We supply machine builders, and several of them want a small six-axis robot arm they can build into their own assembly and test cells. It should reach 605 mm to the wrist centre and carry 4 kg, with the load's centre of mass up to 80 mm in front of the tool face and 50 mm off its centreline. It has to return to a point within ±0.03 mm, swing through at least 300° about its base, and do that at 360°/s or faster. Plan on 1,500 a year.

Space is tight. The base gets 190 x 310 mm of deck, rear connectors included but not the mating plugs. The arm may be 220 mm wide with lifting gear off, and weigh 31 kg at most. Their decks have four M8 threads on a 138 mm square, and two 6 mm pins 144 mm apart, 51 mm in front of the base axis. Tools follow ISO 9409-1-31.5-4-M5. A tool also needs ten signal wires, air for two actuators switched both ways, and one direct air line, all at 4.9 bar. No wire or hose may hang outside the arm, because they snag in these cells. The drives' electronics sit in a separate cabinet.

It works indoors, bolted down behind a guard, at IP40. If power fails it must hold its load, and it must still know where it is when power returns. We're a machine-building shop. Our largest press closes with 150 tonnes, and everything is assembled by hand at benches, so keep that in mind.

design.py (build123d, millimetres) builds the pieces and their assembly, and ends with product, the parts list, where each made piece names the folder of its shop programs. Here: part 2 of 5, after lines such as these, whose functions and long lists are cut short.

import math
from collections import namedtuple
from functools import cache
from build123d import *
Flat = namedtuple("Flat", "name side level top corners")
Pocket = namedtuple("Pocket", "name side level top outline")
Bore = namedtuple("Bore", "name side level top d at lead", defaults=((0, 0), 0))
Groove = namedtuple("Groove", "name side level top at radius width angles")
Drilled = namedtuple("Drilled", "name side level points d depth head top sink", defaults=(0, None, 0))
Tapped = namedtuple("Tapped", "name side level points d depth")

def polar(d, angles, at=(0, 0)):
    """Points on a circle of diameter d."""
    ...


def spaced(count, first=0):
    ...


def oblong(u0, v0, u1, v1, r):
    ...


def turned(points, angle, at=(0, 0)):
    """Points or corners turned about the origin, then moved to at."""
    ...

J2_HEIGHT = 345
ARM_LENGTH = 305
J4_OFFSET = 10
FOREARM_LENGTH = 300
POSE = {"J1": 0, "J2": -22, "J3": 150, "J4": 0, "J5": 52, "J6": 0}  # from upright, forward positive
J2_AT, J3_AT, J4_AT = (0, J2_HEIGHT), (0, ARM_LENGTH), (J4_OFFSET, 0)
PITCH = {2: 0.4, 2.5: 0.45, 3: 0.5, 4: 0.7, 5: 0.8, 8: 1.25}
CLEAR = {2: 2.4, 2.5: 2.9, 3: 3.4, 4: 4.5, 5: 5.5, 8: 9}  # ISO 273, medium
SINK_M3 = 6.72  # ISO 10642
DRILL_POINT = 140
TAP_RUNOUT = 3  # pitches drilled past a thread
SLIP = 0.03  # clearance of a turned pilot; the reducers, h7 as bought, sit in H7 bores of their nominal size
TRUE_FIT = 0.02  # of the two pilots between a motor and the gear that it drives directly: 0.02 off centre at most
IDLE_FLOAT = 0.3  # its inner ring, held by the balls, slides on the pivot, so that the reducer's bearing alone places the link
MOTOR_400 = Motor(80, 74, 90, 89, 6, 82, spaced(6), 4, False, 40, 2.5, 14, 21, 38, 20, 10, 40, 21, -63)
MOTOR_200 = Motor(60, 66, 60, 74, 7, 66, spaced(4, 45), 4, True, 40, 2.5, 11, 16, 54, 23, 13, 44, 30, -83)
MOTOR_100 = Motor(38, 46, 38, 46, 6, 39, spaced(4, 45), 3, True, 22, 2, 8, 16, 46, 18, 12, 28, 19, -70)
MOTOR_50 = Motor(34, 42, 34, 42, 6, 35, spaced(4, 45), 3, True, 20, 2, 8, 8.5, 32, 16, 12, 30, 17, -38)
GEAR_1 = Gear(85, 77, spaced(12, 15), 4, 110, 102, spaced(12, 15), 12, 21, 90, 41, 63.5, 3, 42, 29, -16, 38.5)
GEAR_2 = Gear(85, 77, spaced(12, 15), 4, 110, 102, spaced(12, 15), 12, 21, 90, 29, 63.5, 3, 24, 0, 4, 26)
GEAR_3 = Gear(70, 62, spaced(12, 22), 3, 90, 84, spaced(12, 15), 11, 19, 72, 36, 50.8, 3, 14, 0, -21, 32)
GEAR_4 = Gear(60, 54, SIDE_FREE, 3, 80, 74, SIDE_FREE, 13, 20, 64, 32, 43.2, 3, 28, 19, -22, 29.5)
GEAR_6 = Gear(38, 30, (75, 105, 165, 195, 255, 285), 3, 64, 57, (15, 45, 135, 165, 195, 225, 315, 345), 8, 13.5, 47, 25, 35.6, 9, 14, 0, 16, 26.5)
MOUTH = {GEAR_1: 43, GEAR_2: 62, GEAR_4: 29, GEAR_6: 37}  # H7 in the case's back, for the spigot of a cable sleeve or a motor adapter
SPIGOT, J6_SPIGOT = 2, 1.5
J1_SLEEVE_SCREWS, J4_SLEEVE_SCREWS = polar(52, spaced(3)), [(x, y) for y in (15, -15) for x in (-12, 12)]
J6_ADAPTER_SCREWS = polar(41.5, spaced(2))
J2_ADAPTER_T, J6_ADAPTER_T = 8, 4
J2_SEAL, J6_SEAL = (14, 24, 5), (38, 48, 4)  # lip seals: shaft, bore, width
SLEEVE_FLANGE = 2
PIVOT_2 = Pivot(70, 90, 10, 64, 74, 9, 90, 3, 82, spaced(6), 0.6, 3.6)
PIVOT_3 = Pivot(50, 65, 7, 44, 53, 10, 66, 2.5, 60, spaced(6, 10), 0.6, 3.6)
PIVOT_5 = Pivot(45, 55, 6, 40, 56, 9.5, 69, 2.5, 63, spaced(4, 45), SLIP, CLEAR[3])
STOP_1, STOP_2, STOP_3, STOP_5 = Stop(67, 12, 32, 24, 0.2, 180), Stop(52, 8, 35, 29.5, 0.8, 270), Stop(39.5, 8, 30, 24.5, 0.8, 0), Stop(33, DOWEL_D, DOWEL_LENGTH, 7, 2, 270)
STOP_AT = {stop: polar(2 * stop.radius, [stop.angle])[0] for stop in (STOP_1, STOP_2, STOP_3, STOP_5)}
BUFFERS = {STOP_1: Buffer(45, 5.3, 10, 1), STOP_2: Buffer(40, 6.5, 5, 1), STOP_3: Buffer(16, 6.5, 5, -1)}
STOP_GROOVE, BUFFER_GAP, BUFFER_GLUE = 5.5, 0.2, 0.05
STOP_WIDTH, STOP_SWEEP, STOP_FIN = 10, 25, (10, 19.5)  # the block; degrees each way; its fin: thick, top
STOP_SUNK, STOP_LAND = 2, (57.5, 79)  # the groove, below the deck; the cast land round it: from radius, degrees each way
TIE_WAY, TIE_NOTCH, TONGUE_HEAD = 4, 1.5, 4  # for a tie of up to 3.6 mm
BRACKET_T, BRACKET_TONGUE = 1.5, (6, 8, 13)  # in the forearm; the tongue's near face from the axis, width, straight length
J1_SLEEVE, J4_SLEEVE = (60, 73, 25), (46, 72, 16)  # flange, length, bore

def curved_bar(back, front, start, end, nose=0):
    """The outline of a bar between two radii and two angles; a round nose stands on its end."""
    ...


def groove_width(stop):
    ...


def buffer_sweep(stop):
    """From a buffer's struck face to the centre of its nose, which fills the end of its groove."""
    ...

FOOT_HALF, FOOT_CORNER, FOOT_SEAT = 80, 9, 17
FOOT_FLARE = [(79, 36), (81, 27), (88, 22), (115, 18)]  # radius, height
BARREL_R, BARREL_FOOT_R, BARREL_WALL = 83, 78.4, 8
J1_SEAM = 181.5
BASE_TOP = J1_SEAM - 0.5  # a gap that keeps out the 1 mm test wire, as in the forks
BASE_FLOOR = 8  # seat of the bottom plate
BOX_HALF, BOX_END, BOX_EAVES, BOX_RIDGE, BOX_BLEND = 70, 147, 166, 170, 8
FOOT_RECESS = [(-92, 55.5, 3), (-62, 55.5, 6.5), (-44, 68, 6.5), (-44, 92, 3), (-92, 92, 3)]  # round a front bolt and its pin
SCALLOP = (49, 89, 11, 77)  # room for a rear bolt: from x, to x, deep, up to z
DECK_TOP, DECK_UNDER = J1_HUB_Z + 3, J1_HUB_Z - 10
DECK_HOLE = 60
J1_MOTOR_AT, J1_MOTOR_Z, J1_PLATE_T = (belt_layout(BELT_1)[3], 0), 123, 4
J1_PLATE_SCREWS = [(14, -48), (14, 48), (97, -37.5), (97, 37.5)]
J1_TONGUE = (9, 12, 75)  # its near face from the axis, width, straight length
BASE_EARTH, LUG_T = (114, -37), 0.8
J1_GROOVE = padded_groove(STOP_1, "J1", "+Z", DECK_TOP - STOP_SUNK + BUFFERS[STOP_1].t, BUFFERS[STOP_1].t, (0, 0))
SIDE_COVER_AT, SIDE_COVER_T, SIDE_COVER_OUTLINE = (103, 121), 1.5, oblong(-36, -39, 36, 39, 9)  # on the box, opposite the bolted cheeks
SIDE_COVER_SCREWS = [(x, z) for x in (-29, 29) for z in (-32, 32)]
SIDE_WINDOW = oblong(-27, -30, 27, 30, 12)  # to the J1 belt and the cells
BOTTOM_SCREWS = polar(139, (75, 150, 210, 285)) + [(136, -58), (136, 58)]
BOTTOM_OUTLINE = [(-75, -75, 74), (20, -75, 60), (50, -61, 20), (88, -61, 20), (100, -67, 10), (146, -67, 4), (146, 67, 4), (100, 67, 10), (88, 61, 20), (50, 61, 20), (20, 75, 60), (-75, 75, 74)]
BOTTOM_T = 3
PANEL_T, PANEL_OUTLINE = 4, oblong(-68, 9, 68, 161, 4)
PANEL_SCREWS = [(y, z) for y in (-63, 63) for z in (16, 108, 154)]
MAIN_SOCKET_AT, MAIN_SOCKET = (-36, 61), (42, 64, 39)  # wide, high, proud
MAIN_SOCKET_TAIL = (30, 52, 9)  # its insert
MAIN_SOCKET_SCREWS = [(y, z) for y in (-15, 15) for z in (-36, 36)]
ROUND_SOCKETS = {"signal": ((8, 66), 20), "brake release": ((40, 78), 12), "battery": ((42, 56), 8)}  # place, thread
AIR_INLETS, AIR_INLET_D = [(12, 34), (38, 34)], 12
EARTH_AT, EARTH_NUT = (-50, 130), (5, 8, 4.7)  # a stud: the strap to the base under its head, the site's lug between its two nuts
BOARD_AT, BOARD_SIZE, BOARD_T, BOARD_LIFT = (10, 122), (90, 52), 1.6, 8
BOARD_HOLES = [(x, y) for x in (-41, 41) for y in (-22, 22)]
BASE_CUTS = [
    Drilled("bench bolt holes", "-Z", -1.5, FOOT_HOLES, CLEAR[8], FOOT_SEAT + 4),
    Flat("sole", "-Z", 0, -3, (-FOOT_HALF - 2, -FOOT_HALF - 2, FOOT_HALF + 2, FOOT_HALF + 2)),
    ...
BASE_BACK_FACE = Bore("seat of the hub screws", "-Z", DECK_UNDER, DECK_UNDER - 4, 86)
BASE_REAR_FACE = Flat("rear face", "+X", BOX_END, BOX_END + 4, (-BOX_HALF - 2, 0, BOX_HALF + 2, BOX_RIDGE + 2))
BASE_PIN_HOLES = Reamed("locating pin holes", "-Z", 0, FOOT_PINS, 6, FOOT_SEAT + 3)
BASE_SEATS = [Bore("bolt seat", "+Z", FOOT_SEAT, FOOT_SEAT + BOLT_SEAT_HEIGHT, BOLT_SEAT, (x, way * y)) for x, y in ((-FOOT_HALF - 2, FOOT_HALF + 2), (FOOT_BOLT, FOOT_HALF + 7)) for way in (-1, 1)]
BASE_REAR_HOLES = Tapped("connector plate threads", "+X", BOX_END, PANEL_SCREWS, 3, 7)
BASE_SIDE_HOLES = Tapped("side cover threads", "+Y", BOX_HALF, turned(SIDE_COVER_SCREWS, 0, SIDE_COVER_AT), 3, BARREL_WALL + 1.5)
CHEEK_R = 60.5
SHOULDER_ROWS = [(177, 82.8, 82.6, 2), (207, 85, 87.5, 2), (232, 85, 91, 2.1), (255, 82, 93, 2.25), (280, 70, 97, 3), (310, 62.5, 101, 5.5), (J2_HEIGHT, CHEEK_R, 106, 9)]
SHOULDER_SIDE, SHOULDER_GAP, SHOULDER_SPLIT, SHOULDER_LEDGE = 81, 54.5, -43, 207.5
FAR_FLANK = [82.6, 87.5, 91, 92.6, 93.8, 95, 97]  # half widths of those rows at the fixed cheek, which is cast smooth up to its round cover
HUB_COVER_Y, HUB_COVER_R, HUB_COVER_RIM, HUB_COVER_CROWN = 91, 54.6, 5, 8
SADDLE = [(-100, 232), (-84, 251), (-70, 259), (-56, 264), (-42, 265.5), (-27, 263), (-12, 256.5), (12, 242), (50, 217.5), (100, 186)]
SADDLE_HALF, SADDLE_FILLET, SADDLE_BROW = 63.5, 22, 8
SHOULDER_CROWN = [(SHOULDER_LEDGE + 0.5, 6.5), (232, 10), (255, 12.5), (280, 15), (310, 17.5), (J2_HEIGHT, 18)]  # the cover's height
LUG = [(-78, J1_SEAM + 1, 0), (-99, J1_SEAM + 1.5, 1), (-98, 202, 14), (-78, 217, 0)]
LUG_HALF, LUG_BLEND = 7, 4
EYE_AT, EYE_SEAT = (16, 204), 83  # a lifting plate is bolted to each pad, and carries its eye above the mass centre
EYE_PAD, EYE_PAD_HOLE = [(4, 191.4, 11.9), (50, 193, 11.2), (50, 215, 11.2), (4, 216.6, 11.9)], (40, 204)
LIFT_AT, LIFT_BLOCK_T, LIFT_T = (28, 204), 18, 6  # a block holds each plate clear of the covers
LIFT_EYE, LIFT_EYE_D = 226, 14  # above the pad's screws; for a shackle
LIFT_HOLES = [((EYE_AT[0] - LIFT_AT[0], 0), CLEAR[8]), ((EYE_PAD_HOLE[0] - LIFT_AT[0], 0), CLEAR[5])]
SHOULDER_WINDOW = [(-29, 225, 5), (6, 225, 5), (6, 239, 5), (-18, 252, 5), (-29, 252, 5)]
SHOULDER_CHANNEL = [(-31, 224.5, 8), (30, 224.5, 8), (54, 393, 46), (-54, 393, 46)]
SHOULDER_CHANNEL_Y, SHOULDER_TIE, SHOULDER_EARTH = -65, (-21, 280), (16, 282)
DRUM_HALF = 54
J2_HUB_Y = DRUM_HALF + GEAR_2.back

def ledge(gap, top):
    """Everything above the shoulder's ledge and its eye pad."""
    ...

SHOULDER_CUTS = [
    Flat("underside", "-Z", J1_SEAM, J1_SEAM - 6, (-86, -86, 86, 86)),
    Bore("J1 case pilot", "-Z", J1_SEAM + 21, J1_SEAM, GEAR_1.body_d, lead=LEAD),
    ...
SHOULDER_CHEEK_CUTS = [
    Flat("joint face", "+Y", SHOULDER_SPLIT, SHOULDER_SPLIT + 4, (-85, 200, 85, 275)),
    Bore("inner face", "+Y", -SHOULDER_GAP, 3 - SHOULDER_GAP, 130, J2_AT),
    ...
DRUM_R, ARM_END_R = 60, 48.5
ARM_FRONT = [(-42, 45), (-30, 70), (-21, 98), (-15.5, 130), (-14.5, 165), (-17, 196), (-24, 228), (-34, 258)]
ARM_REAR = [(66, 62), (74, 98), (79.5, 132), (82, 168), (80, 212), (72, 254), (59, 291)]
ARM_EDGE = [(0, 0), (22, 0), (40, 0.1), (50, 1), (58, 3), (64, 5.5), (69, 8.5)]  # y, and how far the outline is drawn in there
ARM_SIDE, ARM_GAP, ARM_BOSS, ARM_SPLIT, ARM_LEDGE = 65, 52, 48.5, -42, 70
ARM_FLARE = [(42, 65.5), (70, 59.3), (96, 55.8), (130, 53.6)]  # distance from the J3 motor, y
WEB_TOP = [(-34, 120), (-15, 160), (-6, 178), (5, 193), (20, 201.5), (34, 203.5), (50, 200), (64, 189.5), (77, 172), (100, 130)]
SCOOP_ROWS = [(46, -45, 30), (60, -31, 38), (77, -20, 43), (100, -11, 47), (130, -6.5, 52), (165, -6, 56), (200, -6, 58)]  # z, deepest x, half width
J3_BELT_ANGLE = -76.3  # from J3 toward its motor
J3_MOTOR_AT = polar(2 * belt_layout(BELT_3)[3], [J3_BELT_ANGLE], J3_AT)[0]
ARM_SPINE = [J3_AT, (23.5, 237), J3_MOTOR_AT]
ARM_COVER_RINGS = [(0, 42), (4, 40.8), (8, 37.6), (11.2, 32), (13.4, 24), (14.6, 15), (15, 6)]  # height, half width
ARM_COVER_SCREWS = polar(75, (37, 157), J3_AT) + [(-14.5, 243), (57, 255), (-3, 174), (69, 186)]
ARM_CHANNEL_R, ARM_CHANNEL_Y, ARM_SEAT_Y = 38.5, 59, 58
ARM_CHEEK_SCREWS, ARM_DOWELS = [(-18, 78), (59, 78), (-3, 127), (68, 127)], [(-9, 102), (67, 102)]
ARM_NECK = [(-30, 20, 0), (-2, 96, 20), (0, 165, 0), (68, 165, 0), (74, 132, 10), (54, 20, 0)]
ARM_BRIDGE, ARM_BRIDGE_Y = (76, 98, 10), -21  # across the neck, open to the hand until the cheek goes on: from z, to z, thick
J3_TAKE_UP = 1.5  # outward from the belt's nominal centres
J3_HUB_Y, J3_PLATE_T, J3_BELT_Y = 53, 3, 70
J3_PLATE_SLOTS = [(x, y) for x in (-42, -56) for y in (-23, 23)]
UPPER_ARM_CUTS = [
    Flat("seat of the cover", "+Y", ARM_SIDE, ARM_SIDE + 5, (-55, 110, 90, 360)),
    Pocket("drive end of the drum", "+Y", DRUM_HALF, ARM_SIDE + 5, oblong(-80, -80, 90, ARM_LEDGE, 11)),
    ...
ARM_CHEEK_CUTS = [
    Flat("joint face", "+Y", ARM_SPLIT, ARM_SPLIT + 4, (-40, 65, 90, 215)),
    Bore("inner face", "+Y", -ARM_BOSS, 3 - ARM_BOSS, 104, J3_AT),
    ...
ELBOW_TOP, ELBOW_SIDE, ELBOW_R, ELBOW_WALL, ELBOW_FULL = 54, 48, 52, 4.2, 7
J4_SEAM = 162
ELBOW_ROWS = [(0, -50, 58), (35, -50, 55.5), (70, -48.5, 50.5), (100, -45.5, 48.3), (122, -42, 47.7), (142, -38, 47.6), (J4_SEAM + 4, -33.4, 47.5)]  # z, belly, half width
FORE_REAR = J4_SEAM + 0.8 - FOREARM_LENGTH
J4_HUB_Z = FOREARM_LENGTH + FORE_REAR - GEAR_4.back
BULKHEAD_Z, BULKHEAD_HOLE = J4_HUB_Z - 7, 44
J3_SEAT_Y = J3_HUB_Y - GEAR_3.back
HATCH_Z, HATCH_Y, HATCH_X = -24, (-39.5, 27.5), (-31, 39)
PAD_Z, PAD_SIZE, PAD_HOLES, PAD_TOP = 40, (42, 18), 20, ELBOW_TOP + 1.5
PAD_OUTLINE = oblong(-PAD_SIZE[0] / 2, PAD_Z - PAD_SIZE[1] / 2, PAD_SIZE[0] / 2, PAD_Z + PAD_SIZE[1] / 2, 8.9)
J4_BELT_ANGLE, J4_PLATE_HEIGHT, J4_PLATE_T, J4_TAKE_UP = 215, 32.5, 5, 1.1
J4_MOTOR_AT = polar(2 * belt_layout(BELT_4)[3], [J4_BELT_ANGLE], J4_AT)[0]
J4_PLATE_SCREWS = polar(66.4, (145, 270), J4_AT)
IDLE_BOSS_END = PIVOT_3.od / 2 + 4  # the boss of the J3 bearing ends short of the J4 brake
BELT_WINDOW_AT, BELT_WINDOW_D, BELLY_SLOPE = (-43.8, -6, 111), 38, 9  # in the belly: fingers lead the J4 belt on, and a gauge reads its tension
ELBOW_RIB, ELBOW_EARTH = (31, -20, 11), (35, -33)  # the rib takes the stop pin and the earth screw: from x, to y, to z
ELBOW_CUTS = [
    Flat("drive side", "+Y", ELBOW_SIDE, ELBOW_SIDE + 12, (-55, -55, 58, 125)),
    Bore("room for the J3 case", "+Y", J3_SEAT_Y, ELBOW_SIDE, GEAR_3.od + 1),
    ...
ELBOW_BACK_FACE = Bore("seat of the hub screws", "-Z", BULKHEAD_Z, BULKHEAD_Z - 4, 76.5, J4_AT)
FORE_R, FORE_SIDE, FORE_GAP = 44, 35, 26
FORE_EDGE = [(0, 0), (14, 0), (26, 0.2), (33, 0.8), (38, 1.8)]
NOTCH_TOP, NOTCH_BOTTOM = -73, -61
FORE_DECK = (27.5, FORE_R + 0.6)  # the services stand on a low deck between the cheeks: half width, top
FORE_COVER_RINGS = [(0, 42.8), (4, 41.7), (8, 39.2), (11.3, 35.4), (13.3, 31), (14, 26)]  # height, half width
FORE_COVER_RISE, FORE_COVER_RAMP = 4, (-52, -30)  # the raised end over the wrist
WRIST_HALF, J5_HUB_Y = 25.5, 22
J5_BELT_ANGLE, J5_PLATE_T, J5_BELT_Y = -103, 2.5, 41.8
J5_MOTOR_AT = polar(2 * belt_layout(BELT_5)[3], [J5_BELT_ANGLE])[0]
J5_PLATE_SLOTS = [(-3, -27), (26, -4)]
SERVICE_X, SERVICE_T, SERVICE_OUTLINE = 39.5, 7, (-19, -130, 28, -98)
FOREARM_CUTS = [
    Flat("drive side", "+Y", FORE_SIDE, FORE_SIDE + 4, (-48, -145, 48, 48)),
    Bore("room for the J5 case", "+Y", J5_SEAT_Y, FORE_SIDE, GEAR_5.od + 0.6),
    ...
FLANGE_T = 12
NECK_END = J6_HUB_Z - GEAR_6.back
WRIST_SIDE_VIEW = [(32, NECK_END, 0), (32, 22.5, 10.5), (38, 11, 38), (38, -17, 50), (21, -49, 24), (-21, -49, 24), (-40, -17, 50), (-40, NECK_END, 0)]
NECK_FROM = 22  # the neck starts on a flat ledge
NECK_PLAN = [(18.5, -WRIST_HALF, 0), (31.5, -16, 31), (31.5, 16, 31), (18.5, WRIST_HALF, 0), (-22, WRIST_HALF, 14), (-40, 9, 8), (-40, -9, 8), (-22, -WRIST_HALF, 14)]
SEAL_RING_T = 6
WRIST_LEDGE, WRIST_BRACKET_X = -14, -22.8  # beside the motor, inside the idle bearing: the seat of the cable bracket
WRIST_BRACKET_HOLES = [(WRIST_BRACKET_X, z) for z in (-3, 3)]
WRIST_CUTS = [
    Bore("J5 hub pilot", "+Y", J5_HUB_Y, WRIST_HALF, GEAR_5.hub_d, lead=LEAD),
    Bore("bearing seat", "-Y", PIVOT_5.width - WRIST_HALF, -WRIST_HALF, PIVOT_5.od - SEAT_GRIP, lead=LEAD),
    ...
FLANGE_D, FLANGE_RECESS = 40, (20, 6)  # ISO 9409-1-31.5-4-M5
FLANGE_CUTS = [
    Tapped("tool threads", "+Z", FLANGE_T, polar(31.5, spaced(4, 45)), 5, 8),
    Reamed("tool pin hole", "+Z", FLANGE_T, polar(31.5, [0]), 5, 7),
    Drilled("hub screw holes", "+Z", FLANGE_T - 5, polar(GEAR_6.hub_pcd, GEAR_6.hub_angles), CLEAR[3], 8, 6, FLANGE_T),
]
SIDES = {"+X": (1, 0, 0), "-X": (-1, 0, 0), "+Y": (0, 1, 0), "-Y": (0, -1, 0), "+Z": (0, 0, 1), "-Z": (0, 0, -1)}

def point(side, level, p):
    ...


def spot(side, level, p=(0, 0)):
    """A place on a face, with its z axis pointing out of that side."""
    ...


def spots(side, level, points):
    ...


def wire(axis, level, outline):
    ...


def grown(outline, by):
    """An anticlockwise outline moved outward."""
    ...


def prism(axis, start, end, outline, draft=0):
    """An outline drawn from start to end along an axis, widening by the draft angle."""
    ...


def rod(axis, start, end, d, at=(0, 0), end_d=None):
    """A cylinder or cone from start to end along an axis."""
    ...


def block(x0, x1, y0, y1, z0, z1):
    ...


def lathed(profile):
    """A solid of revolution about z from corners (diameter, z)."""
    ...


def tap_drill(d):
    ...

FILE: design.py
def cutters(f):
    """The solids that a machined feature takes away."""
    if isinstance(f, Flat):
        return [prism(f.side, f.level, f.top, oblong(*f.corners, 0))]
    if isinstance(f, Pocket):
        return [prism(f.side, f.level, f.top, f.outline)]
    if isinstance(f, Bore):
        h = abs(f.top - f.level)
        mouth = [(f.d, h - f.lead), (f.d + 2 * f.lead, h)] if f.lead else [(f.d, h)]
        return [spot(f.side, f.level, f.at) * lathed([(0, 0), (f.d, 0), *mouth, (0, h)])]
    if isinstance(f, Groove):
        spine = polar(2 * f.radius, (f.angles[0], sum(f.angles) / 2, f.angles[1]), f.at)
        return [Solid.extrude(Face(bean(f.level, spine, f.width / 2, f.side)), point(f.side, f.top - f.level, (0, 0)))]
    cone = 0.5 / math.tan(math.radians(DRILL_POINT / 2))
    if isinstance(f, Drilled):
        h = abs(f.top - f.level) if f.head else 0
        mouth = [(0, h), (f.head, h), (f.head, 0), (f.d, 0)] if f.head else [(0, 0), (f.sink, 0), (f.d, (f.d - f.sink) / 2)] if f.sink else [(0, 0), (f.d, 0)]
        profile = [*mouth, (f.d, -f.depth), (0, -f.depth - cone * f.d)]
    else:
        core, deep = (tap_drill(f.d), f.depth + TAP_RUNOUT * PITCH[f.d]) if isinstance(f, Tapped) else (round(f.d - 0.2, 1), f.depth + 1)
        profile = [(0, 0), (f.d, 0), (f.d, -f.depth), (core, -f.depth), (core, -deep), (0, -deep - cone * core)]
    return [place * lathed(profile) for place in spots(f.side, f.level, f.points)]


def machine(*features):
    """Takes machined features off the part that is being built."""
    for feature in features:
        add(cutters(feature), mode=Mode.SUBTRACT, clean=False)


def eased(rows, count):
    """Rows at even steps, on curves that pass through the given ones and never overshoot them."""
    steps = [math.dist(a[:3], b[:3]) for a, b in zip(rows, rows[1:])]
    rates = [[(v - u) / h for u, v in zip(a, b)] for a, b, h in zip(rows, rows[1:], steps)]
    slopes = [rates[0], *([2 * p * q / (p + q) if p * q > 0 else 0 for p, q in zip(a, b)] for a, b in zip(rates, rates[1:])), rates[-1]]
    out = []
    for i in range(count):
        s, k = i * sum(steps) / (count - 1), 0
        while k < len(steps) - 1 and s > steps[k]:
            s, k = s - steps[k], k + 1
        t, h = s / steps[k], steps[k]
        out.append([(1 + 2 * t) * (1 - t) ** 2 * a + t * (1 - t) ** 2 * h * p + t * t * (3 - 2 * t) * b + t * t * (t - 1) * h * q for a, b, p, q in zip(rows[k], rows[k + 1], slopes[k], slopes[k + 1])])
    return out


def oval(z, x, a, b, full, lean=0, far=None):
    """A section at height z about x: half sizes a and b, or far toward +y; full 2 is an ellipse, 7 nearly square; its flanks lean in for draft."""
    count, points = 48, []
    for c, s in polar(2, spaced(count, -7.5 if far else 7.5)):
        r = (abs(c) ** full + abs(s) ** full) ** (-1 / full)
        points.append(Vector(x + a * r * c, ((far if far and s > 0 else b) - lean * a * r * abs(c)) * r * s, z))
    return Wire([Edge.make_spline(points, periodic=True, parameters=list(range(count + 1)))])


def bean(level, spine, r, axis="Y"):
    """A curved slot of half width r at that level, along the arc through three points."""
    arc = Edge.make_three_point_arc(*(point(axis, level, p) for p in spine))
    left, right = ([arc @ t + (arc % t).cross(point(axis, way * r, (0, 0))) for t in (0, 0.5, 1)] for way in (1, -1))
    return Wire([Edge.make_three_point_arc(*left), Edge.make_three_point_arc(left[2], arc @ 1 + (arc % 1) * r, right[2]),
                 Edge.make_three_point_arc(*right[::-1]), Edge.make_three_point_arc(right[0], arc @ 0 - (arc % 0) * r, left[0])])


def trough(floor, half, radius, top):
    """The gap of a fork: a curved floor (x, z) that rounds up into both cheeks."""
    curve = Edge.make_spline([point("Y", -half, p) for p in floor])
    rim = Wire.make_polygon([point("Y", -half, p) for p in (floor[-1], (floor[-1][0], top), (floor[0][0], top), floor[0])], close=False)
    gap = Solid.extrude(Face(Wire([curve, *rim.edges()])), Vector(0, 2 * half, 0))
    return gap.fillet(radius, gap.edges().filter_by(GeomType.BSPLINE))


def barrel_end(r):
    """Rise and half length of the sections that close a round end."""
    return [(r * math.sin(math.radians(a)), r * math.cos(math.radians(a))) for a in (11, 22, 33, 44, 55, 66, 77, 88)]


# ================================================================ outer bodies of the links, with their machining stock
@cache
def base_skin():
    slope = FOOT_HALF * math.tan(math.radians(1))
    with BuildPart() as foot:
        with BuildSketch(Plane.XZ):
            with BuildLine():
                Spline(*FOOT_FLARE[:3], tangents=[(0, -1), (1, -0.15)])
                Polyline(FOOT_FLARE[2], FOOT_FLARE[3], (FOOT_FLARE[3][0], -3), (0, -3), (0, FOOT_FLARE[0][1]), FOOT_FLARE[0])
            make_face()
        revolve(axis=Axis.Z)
        near = FOOT_HALF - slope + 0.5
        add(prism("Z", -4, 40, [(-near, -FOOT_HALF, FOOT_CORNER), (near, -FOOT_HALF, FOOT_CORNER), (near + slope, 0, 0), (near, FOOT_HALF, FOOT_CORNER), (-near, FOOT_HALF, FOOT_CORNER), (-near - slope, 0, 0)]), mode=Mode.INTERSECT)
    with BuildPart() as skin:
        add(rod("Z", BASE_FLOOR - 3, BASE_TOP + 3, 2 * BARREL_FOOT_R, end_d=2 * BARREL_R))
        add(prism("X", 20, BOX_END + 3, [(-BOX_HALF, BASE_FLOOR - 3, 0), (BOX_HALF, BASE_FLOOR - 3, 0), (BOX_HALF, BOX_EAVES, 4), (0, BOX_RIDGE, 60), (-BOX_HALF, BOX_EAVES, 4)]))
        fillet([edge for edge in skin.edges() if edge.length > 100 and 30 < edge.center().X < 50 and 60 < edge.center().Z < 120], BOX_BLEND)
        add(foot.part)
    return skin.part


def base_recesses():
    """Scallops over the rear bolts and pockets round the front ones."""
    x0, x1, deep, high = SCALLOP
    rings = lambda way: [wire("Z", z, [(x0 - 1.5, way * (FOOT_HALF + 14), 0), (x0, way * y, 5), (x1, way * y, 5), (x1 + 1.5, way * (FOOT_HALF + 14), 0)])
                         for z, y in ((FOOT_SEAT + 1, BOX_HALF - deep), (high + 3, BOX_HALF + 0.5))]
    return [recess for way in (-1, 1) for recess in (Solid.make_loft(rings(way), True), prism("Z", FOOT_SEAT + 1, 32, [(x, way * y, r) for x, y, r in FOOT_RECESS]))]


@cache
def shoulder_rows():
    rows = [(*row, far) for row, far in zip(SHOULDER_ROWS, FAR_FLANK)]
    _, _, b, full, far = rows[-1]
    return eased(rows, 16) + [(J2_HEIGHT + rise, a, b, full, max(far * (1 - (rise / CHEEK_R) ** full) ** (1 / full), J2_HUB_Y)) for rise, a in barrel_end(CHEEK_R)]


@cache
def shoulder_skin():
    return Solid.make_loft([oval(z, 0, a, b, full, far=far) for z, a, b, full, far in shoulder_rows()])


@cache
def shoulder_lug():
    with BuildPart() as lug:
        add(prism("Y", -2 * LUG_HALF, 2 * LUG_HALF, LUG))
        add(prism("Z", J1_SEAM, 220, [(-76, -LUG_HALF - 4, 0), (-76, LUG_HALF + 4, 0), (-98, LUG_HALF - 2, 4), (-98, 2 - LUG_HALF, 4)]), mode=Mode.INTERSECT)
        fillet([edge for edge in lug.edges() if edge.center().Z > 200 and edge.center().X < -80], 3)
    return lug.part


@cache
def shoulder_body():
    """The fork with its blended lug and the pads of the lifting eyes."""
    with BuildPart() as body:
        add([shoulder_fork(), shoulder_lug()])
        fillet([edge for edge in new_edges(shoulder_fork(), shoulder_lug(), combined=body.part) if edge.center().Z > J1_SEAM + 3], LUG_BLEND)
        add(prism("Y", -EYE_SEAT - 1.5, EYE_SEAT + 1.5, EYE_PAD))
    return body.part


@cache
def shoulder_gap():
    """Room for the upper arm; the cheeks fall away from the drum so that the arm's flanks pass."""
    with BuildPart() as gap:
        add(trough(SADDLE, SADDLE_HALF, SADDLE_FILLET, 425))
        for way in (-1, 1):
            add(rod("Y", way * (SHOULDER_GAP - 1.5), way * (SADDLE_HALF + 1), 97.4, J2_AT, 250), mode=Mode.SUBTRACT)
    return gap.part


@cache
def shoulder_fork():
    with BuildPart() as fork:
        add(shoulder_skin())
        add(shoulder_gap(), mode=Mode.SUBTRACT)
        fillet(fork.edges().sort_by(Axis.X)[:3], SADDLE_BROW)
    return fork.part


@cache
def arm_skin():
    def side_view(y, inset):
        drum, end = polar(2 * DRUM_R, (160, 270, 355)), polar(2 * (ARM_END_R - inset), (25, 90, 202), J3_AT)
        front = [drum[0], *((x + inset * min(z / 100, 1) ** 2, z) for x, z in ARM_FRONT), end[2]]
        rear = [drum[2], *((x - inset * min(z / 100, 1) ** 2, z) for x, z in ARM_REAR), end[0]]
        flank = lambda points, angles: Edge.make_spline([point("Y", y, p) for p in points], [point("Y", 0, t) for t in polar(2, angles)])
        arc = lambda points: Edge.make_three_point_arc(*(point("Y", y, p) for p in points))
        return Wire([arc(drum), flank(rear, (85, 115)), arc(end), flank(front[::-1], (292, 250))])

    with BuildPart() as skin:
        add(Solid.make_loft([side_view(y, inset) for y, inset in [(-y, inset) for y, inset in ARM_EDGE[:0:-1]] + ARM_EDGE]))
        for way in (-1, 1):  # the flanks flare from the drum out to the covers
            curve = Edge.make_spline([Vector(0, way * y, r) for r, y in ARM_FLARE])
            rim = Wire.make_polygon([curve @ 1, (0, way * 80, ARM_FLARE[-1][0]), (0, way * 80, ARM_FLARE[0][0] - 14), curve @ 0], close=False)
            flare = Pos(point("Y", 0, J3_MOTOR_AT)) * Solid.revolve(Face(Wire([curve, *rim.edges()])), 360, Axis.Y)
            add(flare & block(-60, 100, -90, 90, ARM_LEDGE - 0.5, J3_MOTOR_AT[1]), mode=Mode.SUBTRACT)
        add(Solid.make_loft([oval(z, x - 30, 30, b, 2.6) for z, x, b in eased(SCOOP_ROWS, 12)]), mode=Mode.SUBTRACT)  # scoop for the folded forearm
    return skin.part


@cache
def arm_gap():
    with BuildPart() as gap:
        add(trough(WEB_TOP, ARM_GAP, 11, 370))
        add(block(-70, 0, -ARM_GAP, ARM_GAP, 230, 370))
        for way in (-1, 1):
            add(rod("Y", way * (ARM_BOSS - 1.5), way * (ARM_GAP + 1), 2 * ARM_END_R + 1, J3_AT, 2 * ARM_END_R + 9), mode=Mode.SUBTRACT)
    return gap.part


@cache
def elbow_skin(wall=0):
    middle, wide = ELBOW_TOP - ELBOW_R, ELBOW_ROWS[0][2]
    rows = [(-rise, middle, a, wide - wall) for rise, a in barrel_end(ELBOW_R - wall)[::-1]]
    rows += [(z, (ELBOW_TOP + belly) / 2, (ELBOW_TOP - belly) / 2 - wall, b - wall) for z, belly, b in eased(ELBOW_ROWS, 17)]
    return Solid.make_loft([oval(*row, ELBOW_FULL, 0.02) for row in rows])


@cache
def elbow_body():
    """With the raised user pad, whose flanks slope down into the top."""
    with BuildPart() as body:
        add([elbow_skin(), prism("X", PAD_TOP + 1.5, ELBOW_TOP - 1.5, grown(PAD_OUTLINE, -1.5), 45)])
    return body.part


def fore_outline(y, r, rear):
    ends = [Vector(r, y, 0), Vector(r, y, rear), Vector(-r, y, rear), Vector(-r, y, 0)]
    return Wire([*Wire.make_polygon(ends, close=False).edges(), Edge.make_three_point_arc(ends[3], (0, y, r), ends[0])])


@cache
def forearm_skin():
    half, top = FORE_DECK
    with BuildPart() as skin:
        add(Solid.make_loft([fore_outline(y, FORE_R - inset, FORE_REAR - 4) for y, inset in [(-y, inset) for y, inset in FORE_EDGE[:0:-1]] + FORE_EDGE]))
        add(prism("X", top, FORE_R - 1, oblong(-half, FORE_REAR - 2, half, NOTCH_TOP - 1, 2), 30))
    return skin.part


def forearm_gap():
    """The fork as cast: the cheeks carry stock where the wrist turns."""
    with BuildPart() as gap:
        add(prism("X", -60, 60, [(-FORE_GAP + 1, 60, 0), (-FORE_GAP + 1, -46, 0), (-FORE_GAP - 0.3, -50, 0), (-FORE_GAP - 0.3, -90, 0), (FORE_GAP + 0.3, -90, 0), (FORE_GAP + 0.3, -50, 0), (FORE_GAP - 1, -46, 0), (FORE_GAP - 1, 60, 0)]))
        add(prism("Y", -40, 40, [(-60, 60, 0), (-60, NOTCH_BOTTOM, 0), (-FORE_R - 1, NOTCH_BOTTOM, 0), (FORE_R + 1, NOTCH_TOP, 0), (60, NOTCH_TOP, 0), (60, 60, 0)]), mode=Mode.INTERSECT)
    return gap.part


# ---------------------------------------------------------------- domes of the covers: the seat on y = 0, the crown toward +y
@cache
def shoulder_dome(wall=0):
    half = lambda a, b, full: a * (1 - (SHOULDER_SIDE / b) ** full) ** (1 / full) - 0.3
    rows = eased([(z, half(*row[1:]), crown, 2 + 0.1 * k) for k, ((z, crown), row) in enumerate(zip(SHOULDER_CROWN, SHOULDER_ROWS[1:]))], 13)
    _, r, crown, full = rows[-1]
    rows = [(z + wall * (k == 0), a - wall, h - wall, n) for k, (z, a, h, n) in enumerate(rows)]
    rows += [(J2_HEIGHT + rise, a, (crown - wall) * (1 - (rise / (r - wall)) ** full) ** (1 / full), full) for rise, a in barrel_end(r - wall)]
    with BuildPart() as dome:
        add(Solid.make_loft([oval(z, 0, a, h, n) for z, a, h, n in rows]))
        add(prism("Y", -1 if wall else 0, 25, grown(ledge(0, 420), -0.6 - wall), -2), mode=Mode.INTERSECT)
    return dome.part


@cache
def hub_dome(wall=0):
    r, rim, crown = HUB_COVER_R - wall, HUB_COVER_RIM - wall, HUB_COVER_CROWN - wall
    with BuildPart() as dome:
        with BuildSketch() as section:
            with BuildLine():
                Polyline((0, crown), (0, -wall), (r, -wall), (r - 0.3, rim))
                TangentArc((0, crown), (r - 0.3, rim), tangent=(1, 0))
            make_face()
            fillet(section.vertices().sort_by(Axis.X)[-2], 2.6 - wall)
        revolve(axis=Axis.Y)
    return Pos(0, 0, J2_HEIGHT) * dome.part


def shelled(rings, wall):
    """Rings (height, half width) moved inward by a wall."""
    out = []
    for k, (h, r) in enumerate(rings):
        (h0, r0), (h1, r1) = rings[max(k - 1, 0)], rings[min(k + 1, len(rings) - 1)]
        run = math.hypot(h1 - h0, r1 - r0)
        out.append((h + wall * (r1 - r0) / run, r - wall * (h1 - h0) / run))
    return out


@cache
def arm_dome(wall=0):
    return Solid.make_loft([bean(h, ARM_SPINE, r) for h, r in shelled(ARM_COVER_RINGS, wall)])


@cache
def forearm_dome(wall=0):
    low, (z0, z1) = FORE_COVER_RINGS[-1][0], FORE_COVER_RAMP
    high = low + FORE_COVER_RISE
    rings = [(h * high / low, r) for h, r in FORE_COVER_RINGS]
    with BuildPart() as dome:
        add(Solid.make_loft([fore_outline(h, r, FORE_REAR - 3) for h, r in shelled(rings, wall)]))
        dish = [wire("Y", h - wall, [(-r, -200, 0), (r, -200, 0), (r, z, r - 1), (-r, z, r - 1)]) for h, r, z in ((low, 34, z0), (high + 0.5, 58, z1 + 2))]
        add(Solid.make_loft(dish, True), mode=Mode.SUBTRACT)  # the side is dished behind the wrist
        add(prism("X", -50, 50, grown([(-5, FORE_REAR - 0.1, 0), (low + 1.5, FORE_REAR + 0.7, 6), (high + 8, -40, 0), (high + 8, 60, 0), (-5, 60, 0)], -wall)), mode=Mode.INTERSECT)
    return dome.part


UPPER = Pos(0, 0, J2_HEIGHT) * Rot(0, -POSE["J2"], 0)
ELBOW = UPPER * Pos(0, 0, ARM_LENGTH) * Rot(0, -POSE["J3"], 0)
FORE = ELBOW * Pos(J4_OFFSET, 0, FOREARM_LENGTH)
WRIST = FORE * Rot(0, -POSE["J5"], 0)
BELT_WINDOW = Pos(*BELT_WINDOW_AT) * Rot(0, BELLY_SLOPE - 90, 0)  # in the elbow; z points out


# ================================================================ cored rooms of the castings
def motor_outline(flats, corners, start, end):
    """A motor's section along z: a square with its corners turned off."""
    return rod("Z", start, end, corners) & block(-flats / 2, flats / 2, -flats / 2, flats / 2, start, end)


def belt_plane(side, level, at, angle):
    """A place whose x axis runs along a belt."""
    return Plane(point(side, level, at), x_dir=point(side, 0, polar(2, [angle])[0]), z_dir=SIDES[side]).location


@cache
def base_room():
    inner, floor, ceiling, half = BARREL_R - BARREL_WALL, BASE_FLOOR + 8, DECK_UNDER - 1.5, BOX_HALF - BARREL_WALL
    with BuildPart() as room:
        add(prism("X", 30, BOX_END - 10, oblong(-half, floor, half, BOX_EAVES - BARREL_WALL, 6)))
        add(rod("Z", ceiling, BASE_TOP, 2 * BARREL_R), mode=Mode.SUBTRACT)
        for way in (-1, 1):  # wall behind the scallops
            add(prism("X", SCALLOP[0] - 7, SCALLOP[1] + 6, [(way * (half + 2 - SCALLOP[2]), floor - 1, 0), (way * BOX_HALF, floor - 1, 0), (way * BOX_HALF, SCALLOP[3] + 38, 0)]), mode=Mode.SUBTRACT)
        add(lathed([(0, floor), (2 * inner - 16, floor), (2 * inner - 8, floor + 4), (2 * inner - 2, ceiling - 4), (2 * inner - 10, ceiling), (0, ceiling)]))
        add([rod("Z", J1_MOTOR_Z + J1_PLATE_T - 1.5, BOX_EAVES, 13, p) for p in J1_PLATE_SCREWS + [BASE_EARTH]], mode=Mode.SUBTRACT)
        add(prism("Y", half - 2, BOX_HALF + 12, turned(SIDE_WINDOW, 0, SIDE_COVER_AT), -2))
        add([rod("Z", -6, floor + 1, 132), prism("Z", -6, floor + 1, oblong(0, -52, 130, 52, 10))])  # opening in the sole
        add(prism("X", BOX_END - 12, BOX_END + 6, oblong(-58, 21, 58, 150, 3)))  # opening for the connectors
        add([rod("Z", ceiling - 1, BASE_TOP, DECK_HOLE - 4), rod("Z", DECK_TOP + 1.5, BASE_TOP + 6, 2 * inner + 1)])
        add(prism("Z", DECK_TOP, J1_GROOVE.top, curved_bar(BARREL_R, STOP_LAND[0], -STOP_LAND[1], STOP_LAND[1])), mode=Mode.SUBTRACT)  # land of the stop groove
    return room.part


@cache
def shoulder_room():
    with BuildPart() as room:
        add(rod("Z", J1_SEAM + 13, 270, 154))
        add(prism("Y", SHOULDER_SPLIT + 10, 52, [(-90, 190, 0), (80, 190, 0), (0, 241.5, 0), (-34, 262, 40), (-68, 252, 20), (-90, 230, 0)]), mode=Mode.INTERSECT)
        add(prism("Y", SHOULDER_SPLIT + 12, SHOULDER_SPLIT - 4, [(x, min(z, 212) if x < 0 and z < 230 else z, r) for x, z, r in SHOULDER_WINDOW]))
        add(rod("Z", J1_SEAM - 8, J1_SEAM + 22, GEAR_1.body_d - 4))
        add(prism("Z", J1_SEAM, J1_SEAM + STOP_1.sunk + 6, oblong(-100, -13, 13 - STOP_1.radius, 13, 12)), mode=Mode.SUBTRACT)  # boss of the stop pin
    return room.part


def shoulder_pocket():
    """A finger of the cable room's core makes the fixed cheek a closed box."""
    with BuildPart() as pocket:
        add(prism("X", -40, 40, [(48, 214, 0), (78, 214, 5), (86, 280, 5), (63, 280, 5), (68.5, 231, 9), (48, 231, 0)]))
        add(prism("Y", 40, 90, [(-28, 210, 0), (14, 210, 0), (30, 285, 0), (-36, 285, 0)]), mode=Mode.INTERSECT)
    return pocket.part


def shoulder_cheek_pockets():
    """The cable channel and its window, both drawn out toward the cover."""
    return [prism("Y", SHOULDER_CHANNEL_Y, -SHOULDER_SIDE - 4, SHOULDER_CHANNEL, 2), prism("Y", SHOULDER_SPLIT + 3, SHOULDER_CHANNEL_Y - 0.5, SHOULDER_WINDOW, 2)]


def shoulder_cheek_bounds():
    return prism("Y", SHOULDER_SPLIT + 1.5, -SHOULDER_SIDE - 1.5, grown(ledge(0, 420), -0.3), -1)


def arm_channel(way):
    """The channel under a cover, with bosses for the cover's screws."""
    floor, top = way * ARM_CHANNEL_Y, way * (ARM_SIDE + 6)
    with BuildPart() as channel:
        add(Solid.make_loft([bean(floor, ARM_SPINE, ARM_CHANNEL_R - 0.2), bean(top, ARM_SPINE, ARM_CHANNEL_R + 0.2)], True))
        add([rod("Y", floor - way, top + way, 8.2, p, 7.2) for p in ARM_COVER_SCREWS], mode=Mode.SUBTRACT)
    return channel.part

@cache
def arm_room():
    near, far, m = ARM_SPLIT + 1, DRUM_HALF - 10, MOTOR_200
    with BuildPart() as room:
        add(prism("Y", near - 5, far, ARM_NECK))
        add(block(-60, 90, near - 6, near, 0, ARM_LEDGE + 3), mode=Mode.SUBTRACT)
        add(rod("Y", near, far, 2 * DRUM_R - 12))
        add([rod("Y", near - 6, near + 18, 13, p) for p in ARM_CHEEK_SCREWS + ARM_DOWELS], mode=Mode.SUBTRACT)
        add(prism("X", -40, 90, oblong(ARM_BRIDGE_Y - 1.2, ARM_BRIDGE[0], ARM_BRIDGE_Y + ARM_BRIDGE[2], ARM_BRIDGE[1], 1.4)), mode=Mode.SUBTRACT)
        add(rod("Y", near - 1, STOP_2.sunk + 5 - DRUM_HALF, STOP_2.d + 10, STOP_AT[STOP_2]), mode=Mode.SUBTRACT)  # boss of the stop pin
        face = belt_plane("+Y", ARM_SEAT_Y, J3_MOTOR_AT, J3_BELT_ANGLE)
        for place in (face, face * Pos(J3_TAKE_UP, 0, 0)):
            add([place * motor_outline(m.flats + 3, m.corners + 2.4, near - 5 - ARM_SEAT_Y, 0), place * motor_outline(m.flats + 2.5, m.flange_d + 2, -m.flange_t - 1, 1.5)])
        add(rod("Y", -ARM_SIDE - 6, ARM_SIDE + 6, PIVOT_2.od - 9))
    return room.part


def arm_cheek_bounds():
    return prism("Y", ARM_SPLIT + 1.5, -ARM_SIDE - 1.5, oblong(-90, ARM_LEDGE + 0.3, 100, 400, 0), -1)


def arm_cheek_pockets():
    """The cable's ramp on the inner side; its window and channel on the outer side."""
    return prism("Y", -54, ARM_SPLIT + 3, oblong(16, 98, 52, 160, 10), 3), [rod("Y", ARM_SPLIT + 3, -ARM_CHANNEL_Y - 1, 60, J3_MOTOR_AT, 63), arm_channel(-1)]


@cache
def elbow_room():
    with BuildPart() as room:
        add(elbow_skin(ELBOW_WALL))
        add(block(-60, 60, 5.5 - ELBOW_SIDE, ELBOW_SIDE - 5.5, HATCH_Z + 10, BULKHEAD_Z - 1), mode=Mode.INTERSECT)
        add([block(-60, 60, HATCH_Y[1] - 0.5, 60, -60, 50), block(-60, 60, HATCH_Y[0] + 0.5, -60, -60, IDLE_BOSS_END)], mode=Mode.SUBTRACT)  # seats of gear and bearing
        add(prism("X", PAD_TOP - 12, 60, oblong(-16, PAD_Z - 6, 16, PAD_Z + 6, 5.5)), mode=Mode.SUBTRACT)
        add(prism("Z", HATCH_Z - 4, HATCH_Z + 11, oblong(HATCH_X[0], HATCH_Y[0] + 0.7, HATCH_X[1], HATCH_Y[1] - 0.7, 2)))
        add(prism("Z", HATCH_Z - 5, ELBOW_RIB[2], oblong(ELBOW_RIB[0], -60, 70, ELBOW_RIB[1], 3)), mode=Mode.SUBTRACT)
        add(BELT_WINDOW * lathed([(0, -ELBOW_WALL - 2), (BELT_WINDOW_D, -ELBOW_WALL - 2), (BELT_WINDOW_D, 0.4), (BELT_WINDOW_D - 6, 10), (0, 10)]))
        add(rod("Y", -ELBOW_SIDE - 4, 0, PIVOT_3.od - 8))
        add([rod("Y", 20, ELBOW_SIDE, GEAR_3.body_d - 4), rod("Y", J3_SEAT_Y + 1.5, ELBOW_SIDE + 4, GEAR_3.od - 3)])
        add([rod("Z", BULKHEAD_Z - 3, J4_SEAM, BULKHEAD_HOLE - 4, J4_AT), rod("Z", J4_HUB_Z + 4.5, J4_SEAM + 6, GEAR_4.od - 3, J4_AT)])
    return room.part


@cache
def forearm_room():
    rear, belly, top, m = FORE_REAR + 10, 5 - FORE_R, SERVICE_X - 4.5, MOTOR_50.flats / 2
    with BuildPart() as room:
        add(prism("Y", -FORE_SIDE - 5, FORE_SIDE - 6, [(belly, rear, 5), (top, rear, 5), (top, NOTCH_TOP - 3, 4), (belly, NOTCH_BOTTOM - 5, 4)]))
        add(prism("Y", 0, FORE_SIDE + 5, turned(oblong(-m - 1, -m - 2, m + 1, m + 1, 6), 0, J5_MOTOR_AT)))
        add(prism("X", top - 1, FORE_R + 3, oblong(-17.7, -122, 19, -101, 2)))  # opening under the service panel
        add(rod("Z", FORE_REAR - 6, rear + 1, GEAR_4.body_d - 4))
    return room.part


# ================================================================ castings
def make_base():
    with BuildPart() as base:
        add(base_skin())
        add([base_room(), *base_recesses()], mode=Mode.SUBTRACT)
        machine(*BASE_CUTS, *BASE_SEATS, BASE_BACK_FACE, BASE_REAR_FACE, BASE_PIN_HOLES, BASE_REAR_HOLES, BASE_SIDE_HOLES)
    return base.part


def make_shoulder():
    with BuildPart() as shoulder:
        add(shoulder_body())
        add([shoulder_room(), shoulder_pocket()], mode=Mode.SUBTRACT)
        machine(*SHOULDER_CUTS)
    return shoulder.part


def make_shoulder_cheek():
    with BuildPart() as cheek:
        add(shoulder_fork() & shoulder_cheek_bounds())
        add(shoulder_cheek_pockets(), mode=Mode.SUBTRACT)
        machine(*SHOULDER_CHEEK_CUTS)
    return cheek.part


def make_upper_arm():
    with BuildPart() as arm:
        add(arm_skin())
        for room in (arm_gap(), arm_room(), arm_channel(1)):
            add(room, mode=Mode.SUBTRACT)
        machine(*UPPER_ARM_CUTS)
    return arm.part


def make_arm_cheek():
    ramp, outer = arm_cheek_pockets()
    with BuildPart() as cheek:
        add(arm_skin() & arm_cheek_bounds())
        for room in (arm_gap(), ramp, *outer):
            add(room, mode=Mode.SUBTRACT)
        machine(*ARM_CHEEK_CUTS)
    return cheek.part


def make_elbow():
    with BuildPart() as elbow:
        add(elbow_body())
        add(elbow_room(), mode=Mode.SUBTRACT)
        machine(*ELBOW_CUTS, ELBOW_BACK_FACE)
    return elbow.part


def make_forearm():
    with BuildPart() as forearm:
        add(forearm_skin())
        add([forearm_gap(), forearm_room()], mode=Mode.SUBTRACT)
        machine(*FOREARM_CUTS)
    return forearm.part


# ================================================================ machined pieces
def make_wrist_body():
    with BuildPart() as wrist:
        add(prism("Y", -WRIST_HALF, WRIST_HALF, WRIST_SIDE_VIEW))
        split(bisect_by=Plane.XY.offset(NECK_FROM), keep=Keep.BOTTOM)
        add(prism("Z", NECK_FROM, NECK_END, NECK_PLAN))
        machine(*WRIST_CUTS)
    return wrist.part


STOP_FOOT = curved_bar(STOP_1.radius + STOP_WIDTH / 2, STOP_1.radius - STOP_WIDTH / 2, -STOP_SWEEP, STOP_SWEEP)
STOP_BLOCK_CUTS = [Pocket("step beside the fin", "+Z", BUFFERS[STOP_1].t, STOP_FIN[1], turned(oblong(-22, STOP_FIN[0] / 2, 22, 42, 8.5), angle, (STOP_1.radius, 0))) for angle in (0, 180)]


def make_j1_stop_block():
    with BuildPart() as stop:
        add(prism("Z", 0, STOP_FIN[1], STOP_FOOT))
        machine(*STOP_BLOCK_CUTS)
    return stop.part


LIFTING_BLOCK_CUTS = [Drilled("screw hole", "+Z", LIFT_BLOCK_T, [p], d, LIFT_BLOCK_T + 1) for p, d in LIFT_HOLES]


def make_lifting_block():
    with BuildPart() as spacer:
        add(prism("Z", 0, LIFT_BLOCK_T, oblong(-21, -10, 21, 10, 9.9)))
        machine(*LIFTING_BLOCK_CUTS)
    return spacer.part


# The J4 motor's heat sink. Through plate, legs and heat-sink paste the flange has 0.9 K/W to the elbow:
# 22 W of motor and brake lift it 20 K over a casting at 45 degrees C, and the encoder stands 85.
J4_PLATE_OUTLINE = [(-37, -38.6, 7), (21, -38.6, 3), (21, -11.3, 8), (-1.3, -11.3, 11.3), (-1.3, 24.5, 6), (-28, 24.5, 3), (-37, 0, 8)]
J4_LEGS = [oblong(-27, 13.3, -8.5, 24.5, 3), oblong(1, -38.6, 21, -28.2, 3)]  # beside the belt, between the hub screws
J4_FEET, J4_FEET_STEP = turned(oblong(-37.3, -37.3, 37.3, 37.3, 37.2), 0, J4_AT), 2.5  # what stands on the faced part of the bulkhead
J4_PLATE_SLOTS = [(p, CLEAR[4], 2 * J4_TAKE_UP, J4_BELT_ANGLE) for p in J4_PLATE_SCREWS]
J4_PLATE_CUTS = [Bore("hole for the motor's pilot", "+Z", -0.5, J4_PLATE_T, MOTOR_100.pilot + 0.3, J4_MOTOR_AT),
                 Drilled("motor screw holes", "+Z", J4_PLATE_T, polar(MOTOR_100.pcd, MOTOR_100.angles, J4_MOTOR_AT), CLEAR[3], J4_PLATE_T + 0.5, sink=SINK_M3),
                 Drilled("ways of the clamp screws", "+Z", J4_PLATE_HEIGHT, J4_PLATE_SCREWS, 6.5, J4_PLATE_HEIGHT - J4_PLATE_T)]


def make_j4_motor_plate():
    step = J4_PLATE_HEIGHT - J4_FEET_STEP
    with BuildPart() as plate:
        add(prism("Z", 0, J4_PLATE_T, J4_PLATE_OUTLINE))
        add([prism("Z", J4_PLATE_T, J4_PLATE_HEIGHT, leg) for leg in J4_LEGS])
        add(block(-50, 50, -50, 50, step, J4_PLATE_HEIGHT) - prism("Z", step, J4_PLATE_HEIGHT, J4_FEET), mode=Mode.SUBTRACT)
        machine(*J4_PLATE_CUTS)
        with BuildSketch():
            for at, width, travel, angle in J4_PLATE_SLOTS:
                with Locations(at):
                    SlotCenterToCenter(travel, width, angle)
        extrude(amount=J4_PLATE_T, mode=Mode.SUBTRACT)
    return plate.part


# Turned pieces are two lists of steps (diameter, from z, to z), outside and bore, each from z = 0 up.
def chamfered(steps, inward):
    """Corners of a stepped surface (diameter, from z, to z), with a lead-in on each proud edge."""
    way, out = (1 if inward else -1), []
    for k, (d, z0, z1) in enumerate(steps):
        proud = [not 0 <= i < len(steps) or (steps[i][0] - d) * way > 0 for i in (k - 1, k + 1)]
        out += [(d + way * 0.6, z0), (d, z0 + 0.3)] if proud[0] else [(d, z0)]
        out += [(d, z1 - 0.3), (d + way * 0.6, z1)] if proud[1] else [(d, z1)]
    return out


def turned_piece(outside, bore, cuts):
    with BuildPart() as piece:
        with BuildSketch(Plane.XZ):
            Polygon(*[(d / 2, z) for d, z in chamfered(outside, False) + chamfered(bore, True)[::-1]], align=None)
        revolve(axis=Axis.Z)
        machine(*cuts)
    return piece.part


def pivot_sizes(p):
    """The flange's outer face lies on z = 0."""
    shoulder, end = p.flange_t + p.reach - IDLE_FLOAT, p.flange_t + p.reach + p.width
    relief = [(p.journal + 2.5, shoulder - 1, shoulder)] * (p.pilot > p.journal + 5)  # only the inner ring can touch the shoulder
    return ([(p.flange_d, 0, p.flange_t), (p.pilot - p.play, p.flange_t, shoulder - len(relief)), *relief, (p.journal - SLIP, shoulder, end)],
            [(p.bore, 0, end)], [Drilled("screw holes", "-Z", 0, polar(p.pcd, [-a for a in p.angles]), p.hole, p.flange_t + 0.3)])


def sleeve_sizes(gear, flange_d, length, bore, screws):
    """A spigot centres it in the gear's case; it takes over 300 N at the tip to close the gap to the spinning shaft."""
    root, end = SLEEVE_FLANGE + SPIGOT, SLEEVE_FLANGE + length
    return ([(flange_d, 0, SLEEVE_FLANGE), (MOUTH[gear] - SLIP, SLEEVE_FLANGE, root), (gear.bore - 1, root, end)], [(bore, 0, end)],
            [Drilled("screw holes", "-Z", 0, [(x, -y) for x, y in screws], CLEAR[3], SLEEVE_FLANGE + 1)])


J1_SLEEVE_SIZES, J4_SLEEVE_SIZES = sleeve_sizes(GEAR_1, *J1_SLEEVE, J1_SLEEVE_SCREWS), sleeve_sizes(GEAR_4, *J4_SLEEVE, J4_SLEEVE_SCREWS)
J2_ADAPTER_SIZES = ([(GEAR_2.body_d - 0.5, 0, J2_ADAPTER_T), (MOUTH[GEAR_2] - TRUE_FIT, J2_ADAPTER_T, J2_ADAPTER_T + SPIGOT)],
                    [(MOTOR_400.pilot + TRUE_FIT, 0, 3), (J2_SEAL[1], 3, 3 + J2_SEAL[2]), (J2_SEAL[0] + 3, 3 + J2_SEAL[2], J2_ADAPTER_T + SPIGOT)],
                    [Drilled("screw holes", "-Z", 0, polar(MOTOR_400.pcd, MOTOR_400.angles), CLEAR[4], J2_ADAPTER_T + 1)])
J6_ADAPTER_SIZES = ([(GEAR_6.body_d - 0.4, 0, J6_ADAPTER_T), (MOUTH[GEAR_6] - TRUE_FIT, J6_ADAPTER_T, J6_ADAPTER_T + J6_SPIGOT)], [(MOTOR_50.pilot + TRUE_FIT, 0, J6_ADAPTER_T + J6_SPIGOT)],
                    [*(Bore("way through the spigot", "+Z", J6_ADAPTER_T, J6_ADAPTER_T + J6_SPIGOT, 8, p) for p in polar(MOTOR_50.pcd, MOTOR_50.angles)),
                     Drilled("motor screw holes", "+Z", J6_ADAPTER_T, polar(MOTOR_50.pcd, MOTOR_50.angles), CLEAR[3], J6_ADAPTER_T + 1, sink=SINK_M3),
                     Drilled("gear screw holes", "+Z", J6_ADAPTER_T, J6_ADAPTER_SCREWS, CLEAR[2.5], J6_ADAPTER_T + 1)])
SEAL_RING_SIZES = ([(GEAR_6.od, 0, SEAL_RING_T)], [(J6_SEAL[1], 0, J6_SEAL[2]), (J6_SEAL[0] + 1, J6_SEAL[2], SEAL_RING_T)],
                   [Drilled("screw holes", "+Z", SEAL_RING_T, polar(GEAR_6.pcd, GEAR_6.angles), CLEAR[3], SEAL_RING_T + 1),
                    *(Flat("flat that passes the cheek", side, way * WRIST_HALF, way * (GEAR_6.od / 2 + 0.5), (-21, -1, 21, SEAL_RING_T + 1)) for side, way in (("+Y", 1), ("-Y", -1)))])
FLANGE_SIZES = ([(FLANGE_D, 0, FLANGE_T)], [(12 + SLIP, 0, FLANGE_T - FLANGE_RECESS[1]), (FLANGE_RECESS[0], FLANGE_T - FLANGE_RECESS[1], FLANGE_T)], FLANGE_CUTS)


def make_j2_pivot():
    return turned_piece(*pivot_sizes(PIVOT_2))


def make_j3_pivot():
    return turned_piece(*pivot_sizes(PIVOT_3))


def make_j5_pivot():
    return turned_piece(*pivot_sizes(PIVOT_5))


def make_j1_sleeve():
    return turned_piece(*J1_SLEEVE_SIZES)


def make_j4_sleeve():
    return turned_piece(*J4_SLEEVE_SIZES)


def make_j2_adapter():
    return turned_piece(*J2_ADAPTER_SIZES)


def make_j6_adapter():
    return turned_piece(*J6_ADAPTER_SIZES)


def make_seal_ring():
    return turned_piece(*SEAL_RING_SIZES)


def make_tool_flange():
    return turned_piece(*FLANGE_SIZES)


# ================================================================ sheet pieces
# holes: (place, diameter); threads: (place, diameter, pitch); slots: (place, width, travel, angle);
# A tongue: where its bend starts, its heading, width and straight length, and the bend's angle, upward positive.
Tongue = namedtuple("Tongue", "at heading width length angle")
Sheet = namedtuple("Sheet", "t outline holes threads slots sinks tongue", defaults=((), (), (), (), None))
J1_PLATE = Sheet(J1_PLATE_T, [(5, -55, 5), (24, -55, 5), (32, -48, 5), (106, -48, 6), (110, -14, 20), (110, 14, 20), (106, 48, 6), (32, 48, 5), (24, 55, 5), (5, 55, 5), (5, 36, 5), (19, 24, 5), (19, -24, 5), (5, -36, 5)],
                 holes=[(J1_MOTOR_AT, MOTOR_400.pilot + 0.3)], threads=[(p, 4, PITCH[4]) for p in polar(MOTOR_400.pcd, spaced(6, 90), J1_MOTOR_AT)],
                 slots=[(p, CLEAR[5], 3, 0) for p in J1_PLATE_SCREWS], tongue=Tongue((J1_TONGUE[0] + 2 * J1_PLATE_T, 0), 180, *J1_TONGUE[1:], -90))
J3_PLATE = Sheet(J3_PLATE_T, [(-64, -30, 7), (30, -30, 11), (30, 30, 11), (-64, 30, 7)],
                 holes=[((0, 0), MOTOR_200.pilot + 0.3)] + [(p, CLEAR[4]) for p in polar(MOTOR_200.pcd, MOTOR_200.angles)], slots=[(p, CLEAR[3], 2 * J3_TAKE_UP, 0) for p in J3_PLATE_SLOTS])
J5_PLATE = Sheet(J5_PLATE_T, [(-17.5, -17.5, 4), (31, -17.5, 8), (31, 14, 6), (4, 33, 5), (-17.5, 33, 10)], holes=[((0, 0), MOTOR_50.pilot + 0.3)],
                 slots=[((x, -z), CLEAR[3], 2, 90) for x, z in J5_PLATE_SLOTS], sinks=polar(MOTOR_50.pcd, MOTOR_50.angles))
TIE_BRACKET = Sheet(BRACKET_T, oblong(-17, 10.5, 17, 20, 2), holes=[(p, CLEAR[3]) for p in J4_SLEEVE_SCREWS[:2]], tongue=Tongue((2, BRACKET_TONGUE[0] + 2 * BRACKET_T), -90, *BRACKET_TONGUE[1:], 90))
WRIST_BRACKET = Sheet(BRACKET_T, oblong(WRIST_BRACKET_X - 3, -6, WRIST_BRACKET_X + 3, 6, 1), holes=[(p, CLEAR[2.5]) for p in WRIST_BRACKET_HOLES],
                      tongue=Tongue((WRIST_BRACKET_X + 4.5, 0), 0, 8, 31, 42))  # it rises over the motor to the J5 axis
SIDE_COVER = Sheet(SIDE_COVER_T, SIDE_COVER_OUTLINE, holes=[(p, CLEAR[3]) for p in SIDE_COVER_SCREWS])
BOTTOM_PLATE = Sheet(BOTTOM_T, BOTTOM_OUTLINE, holes=[(p, CLEAR[3]) for p in BOTTOM_SCREWS])
LIFTING_PLATE = Sheet(LIFT_T, oblong(-21, -10, 21, LIFT_EYE + 18, 9.9), holes=[*LIFT_HOLES, ((0, LIFT_EYE), LIFT_EYE_D)])
CONNECTOR_PLATE = Sheet(PANEL_T, PANEL_OUTLINE, holes=[(p, CLEAR[3]) for p in PANEL_SCREWS] + [(p, d + 0.4) for p, d in ROUND_SOCKETS.values()] + [(p, AIR_INLET_D + 0.4) for p in AIR_INLETS],
                        threads=[(p, 4, PITCH[4]) for p in turned(MAIN_SOCKET_SCREWS, 0, MAIN_SOCKET_AT)] + [(p, 3, PITCH[3]) for p in turned(BOARD_HOLES, 0, BOARD_AT)] + [(EARTH_AT, 5, PITCH[5])])
MAIN_CUTOUT = turned(grown(oblong(*(way * v / 2 for way in (-1, 1) for v in MAIN_SOCKET_TAIL[:2]), 1), 0.5), 0, MAIN_SOCKET_AT)


def tongue_outline(tongue):
    """From the bend to the tip, which lies on x = 0, and back."""
    half, head, neck = tongue.width / 2, -TONGUE_HEAD, -TONGUE_HEAD - TIE_WAY
    edge = [(-tongue.length, -half, 0), (neck, -half, 0.5), (neck, TIE_NOTCH - half, 0.5), (head, TIE_NOTCH - half, 0.5), (head, -half, 0), (0, -half, 0)]
    return edge + [(x, -y, r) for x, y, r in edge[::-1]]


def tongue_end(sheet):
    """The middle of a tongue's tip: x runs on along it, and z comes out of the sheet's upper face."""
    tongue, radius = sheet.tongue, math.copysign(1.5 * sheet.t, sheet.tongue.angle)
    return Pos(*tongue.at, sheet.t / 2 + radius) * Rot(0, 0, tongue.heading) * Rot(0, -tongue.angle, 0) * Pos(tongue.length, 0, -radius)


def buffer_sheet(stop):
    """A buffer lies against a wall of its groove, with its struck face on +x."""
    buffer, nose = BUFFERS[stop], groove_width(stop) / 2 - BUFFER_GLUE
    back = stop.radius + buffer.wall * nose
    return Sheet(buffer.t, curved_bar(back, back - buffer.wall * buffer.width, 0, buffer_sweep(stop), nose))


def sheet_piece(sheet, cutouts=()):
    t = sheet.t
    with BuildPart() as piece:
        with BuildSketch():
            add(Face(wire("Z", 0, sheet.outline)))
            for at, d, *_ in (*sheet.holes, *sheet.threads):
                with Locations(at):
                    Circle(d / 2, mode=Mode.SUBTRACT)
            for at, width, travel, angle in sheet.slots:
                with Locations(at):
                    SlotCenterToCenter(travel, width, angle, mode=Mode.SUBTRACT)
            for outline in cutouts:
                add(Face(wire("Z", 0, outline)), mode=Mode.SUBTRACT)
        extrude(amount=t)
        if sheet.sinks:
            machine(Drilled("countersunk holes", "+Z", t, sheet.sinks, CLEAR[3], t + 1, sink=SINK_M3))
        if tongue := sheet.tongue:  # the harness is tied to it
            start, half, way = Pos(*tongue.at) * Rot(0, 0, tongue.heading), tongue.width / 2, math.copysign(1, tongue.angle)
            bend = Solid.revolve(Face(wire("X", 0, oblong(-half, 0, half, t, 0))), abs(tongue.angle), Axis((0, 0, t / 2 + way * 1.5 * t), (0, -way, 0)))
            add([start * block(-3, 0, -half, half, 0, t), start * bend, tongue_end(sheet) * prism("Z", -t / 2, t / 2, tongue_outline(tongue))])
    return piece.part


def make_j1_motor_plate():
    return sheet_piece(J1_PLATE)


def make_j3_motor_plate():
    return sheet_piece(J3_PLATE)


def make_j5_motor_plate():
    return sheet_piece(J5_PLATE)


def make_tie_bracket():
    return sheet_piece(TIE_BRACKET)


def make_wrist_bracket():
    return sheet_piece(WRIST_BRACKET)


def make_side_cover():
    return sheet_piece(SIDE_COVER)
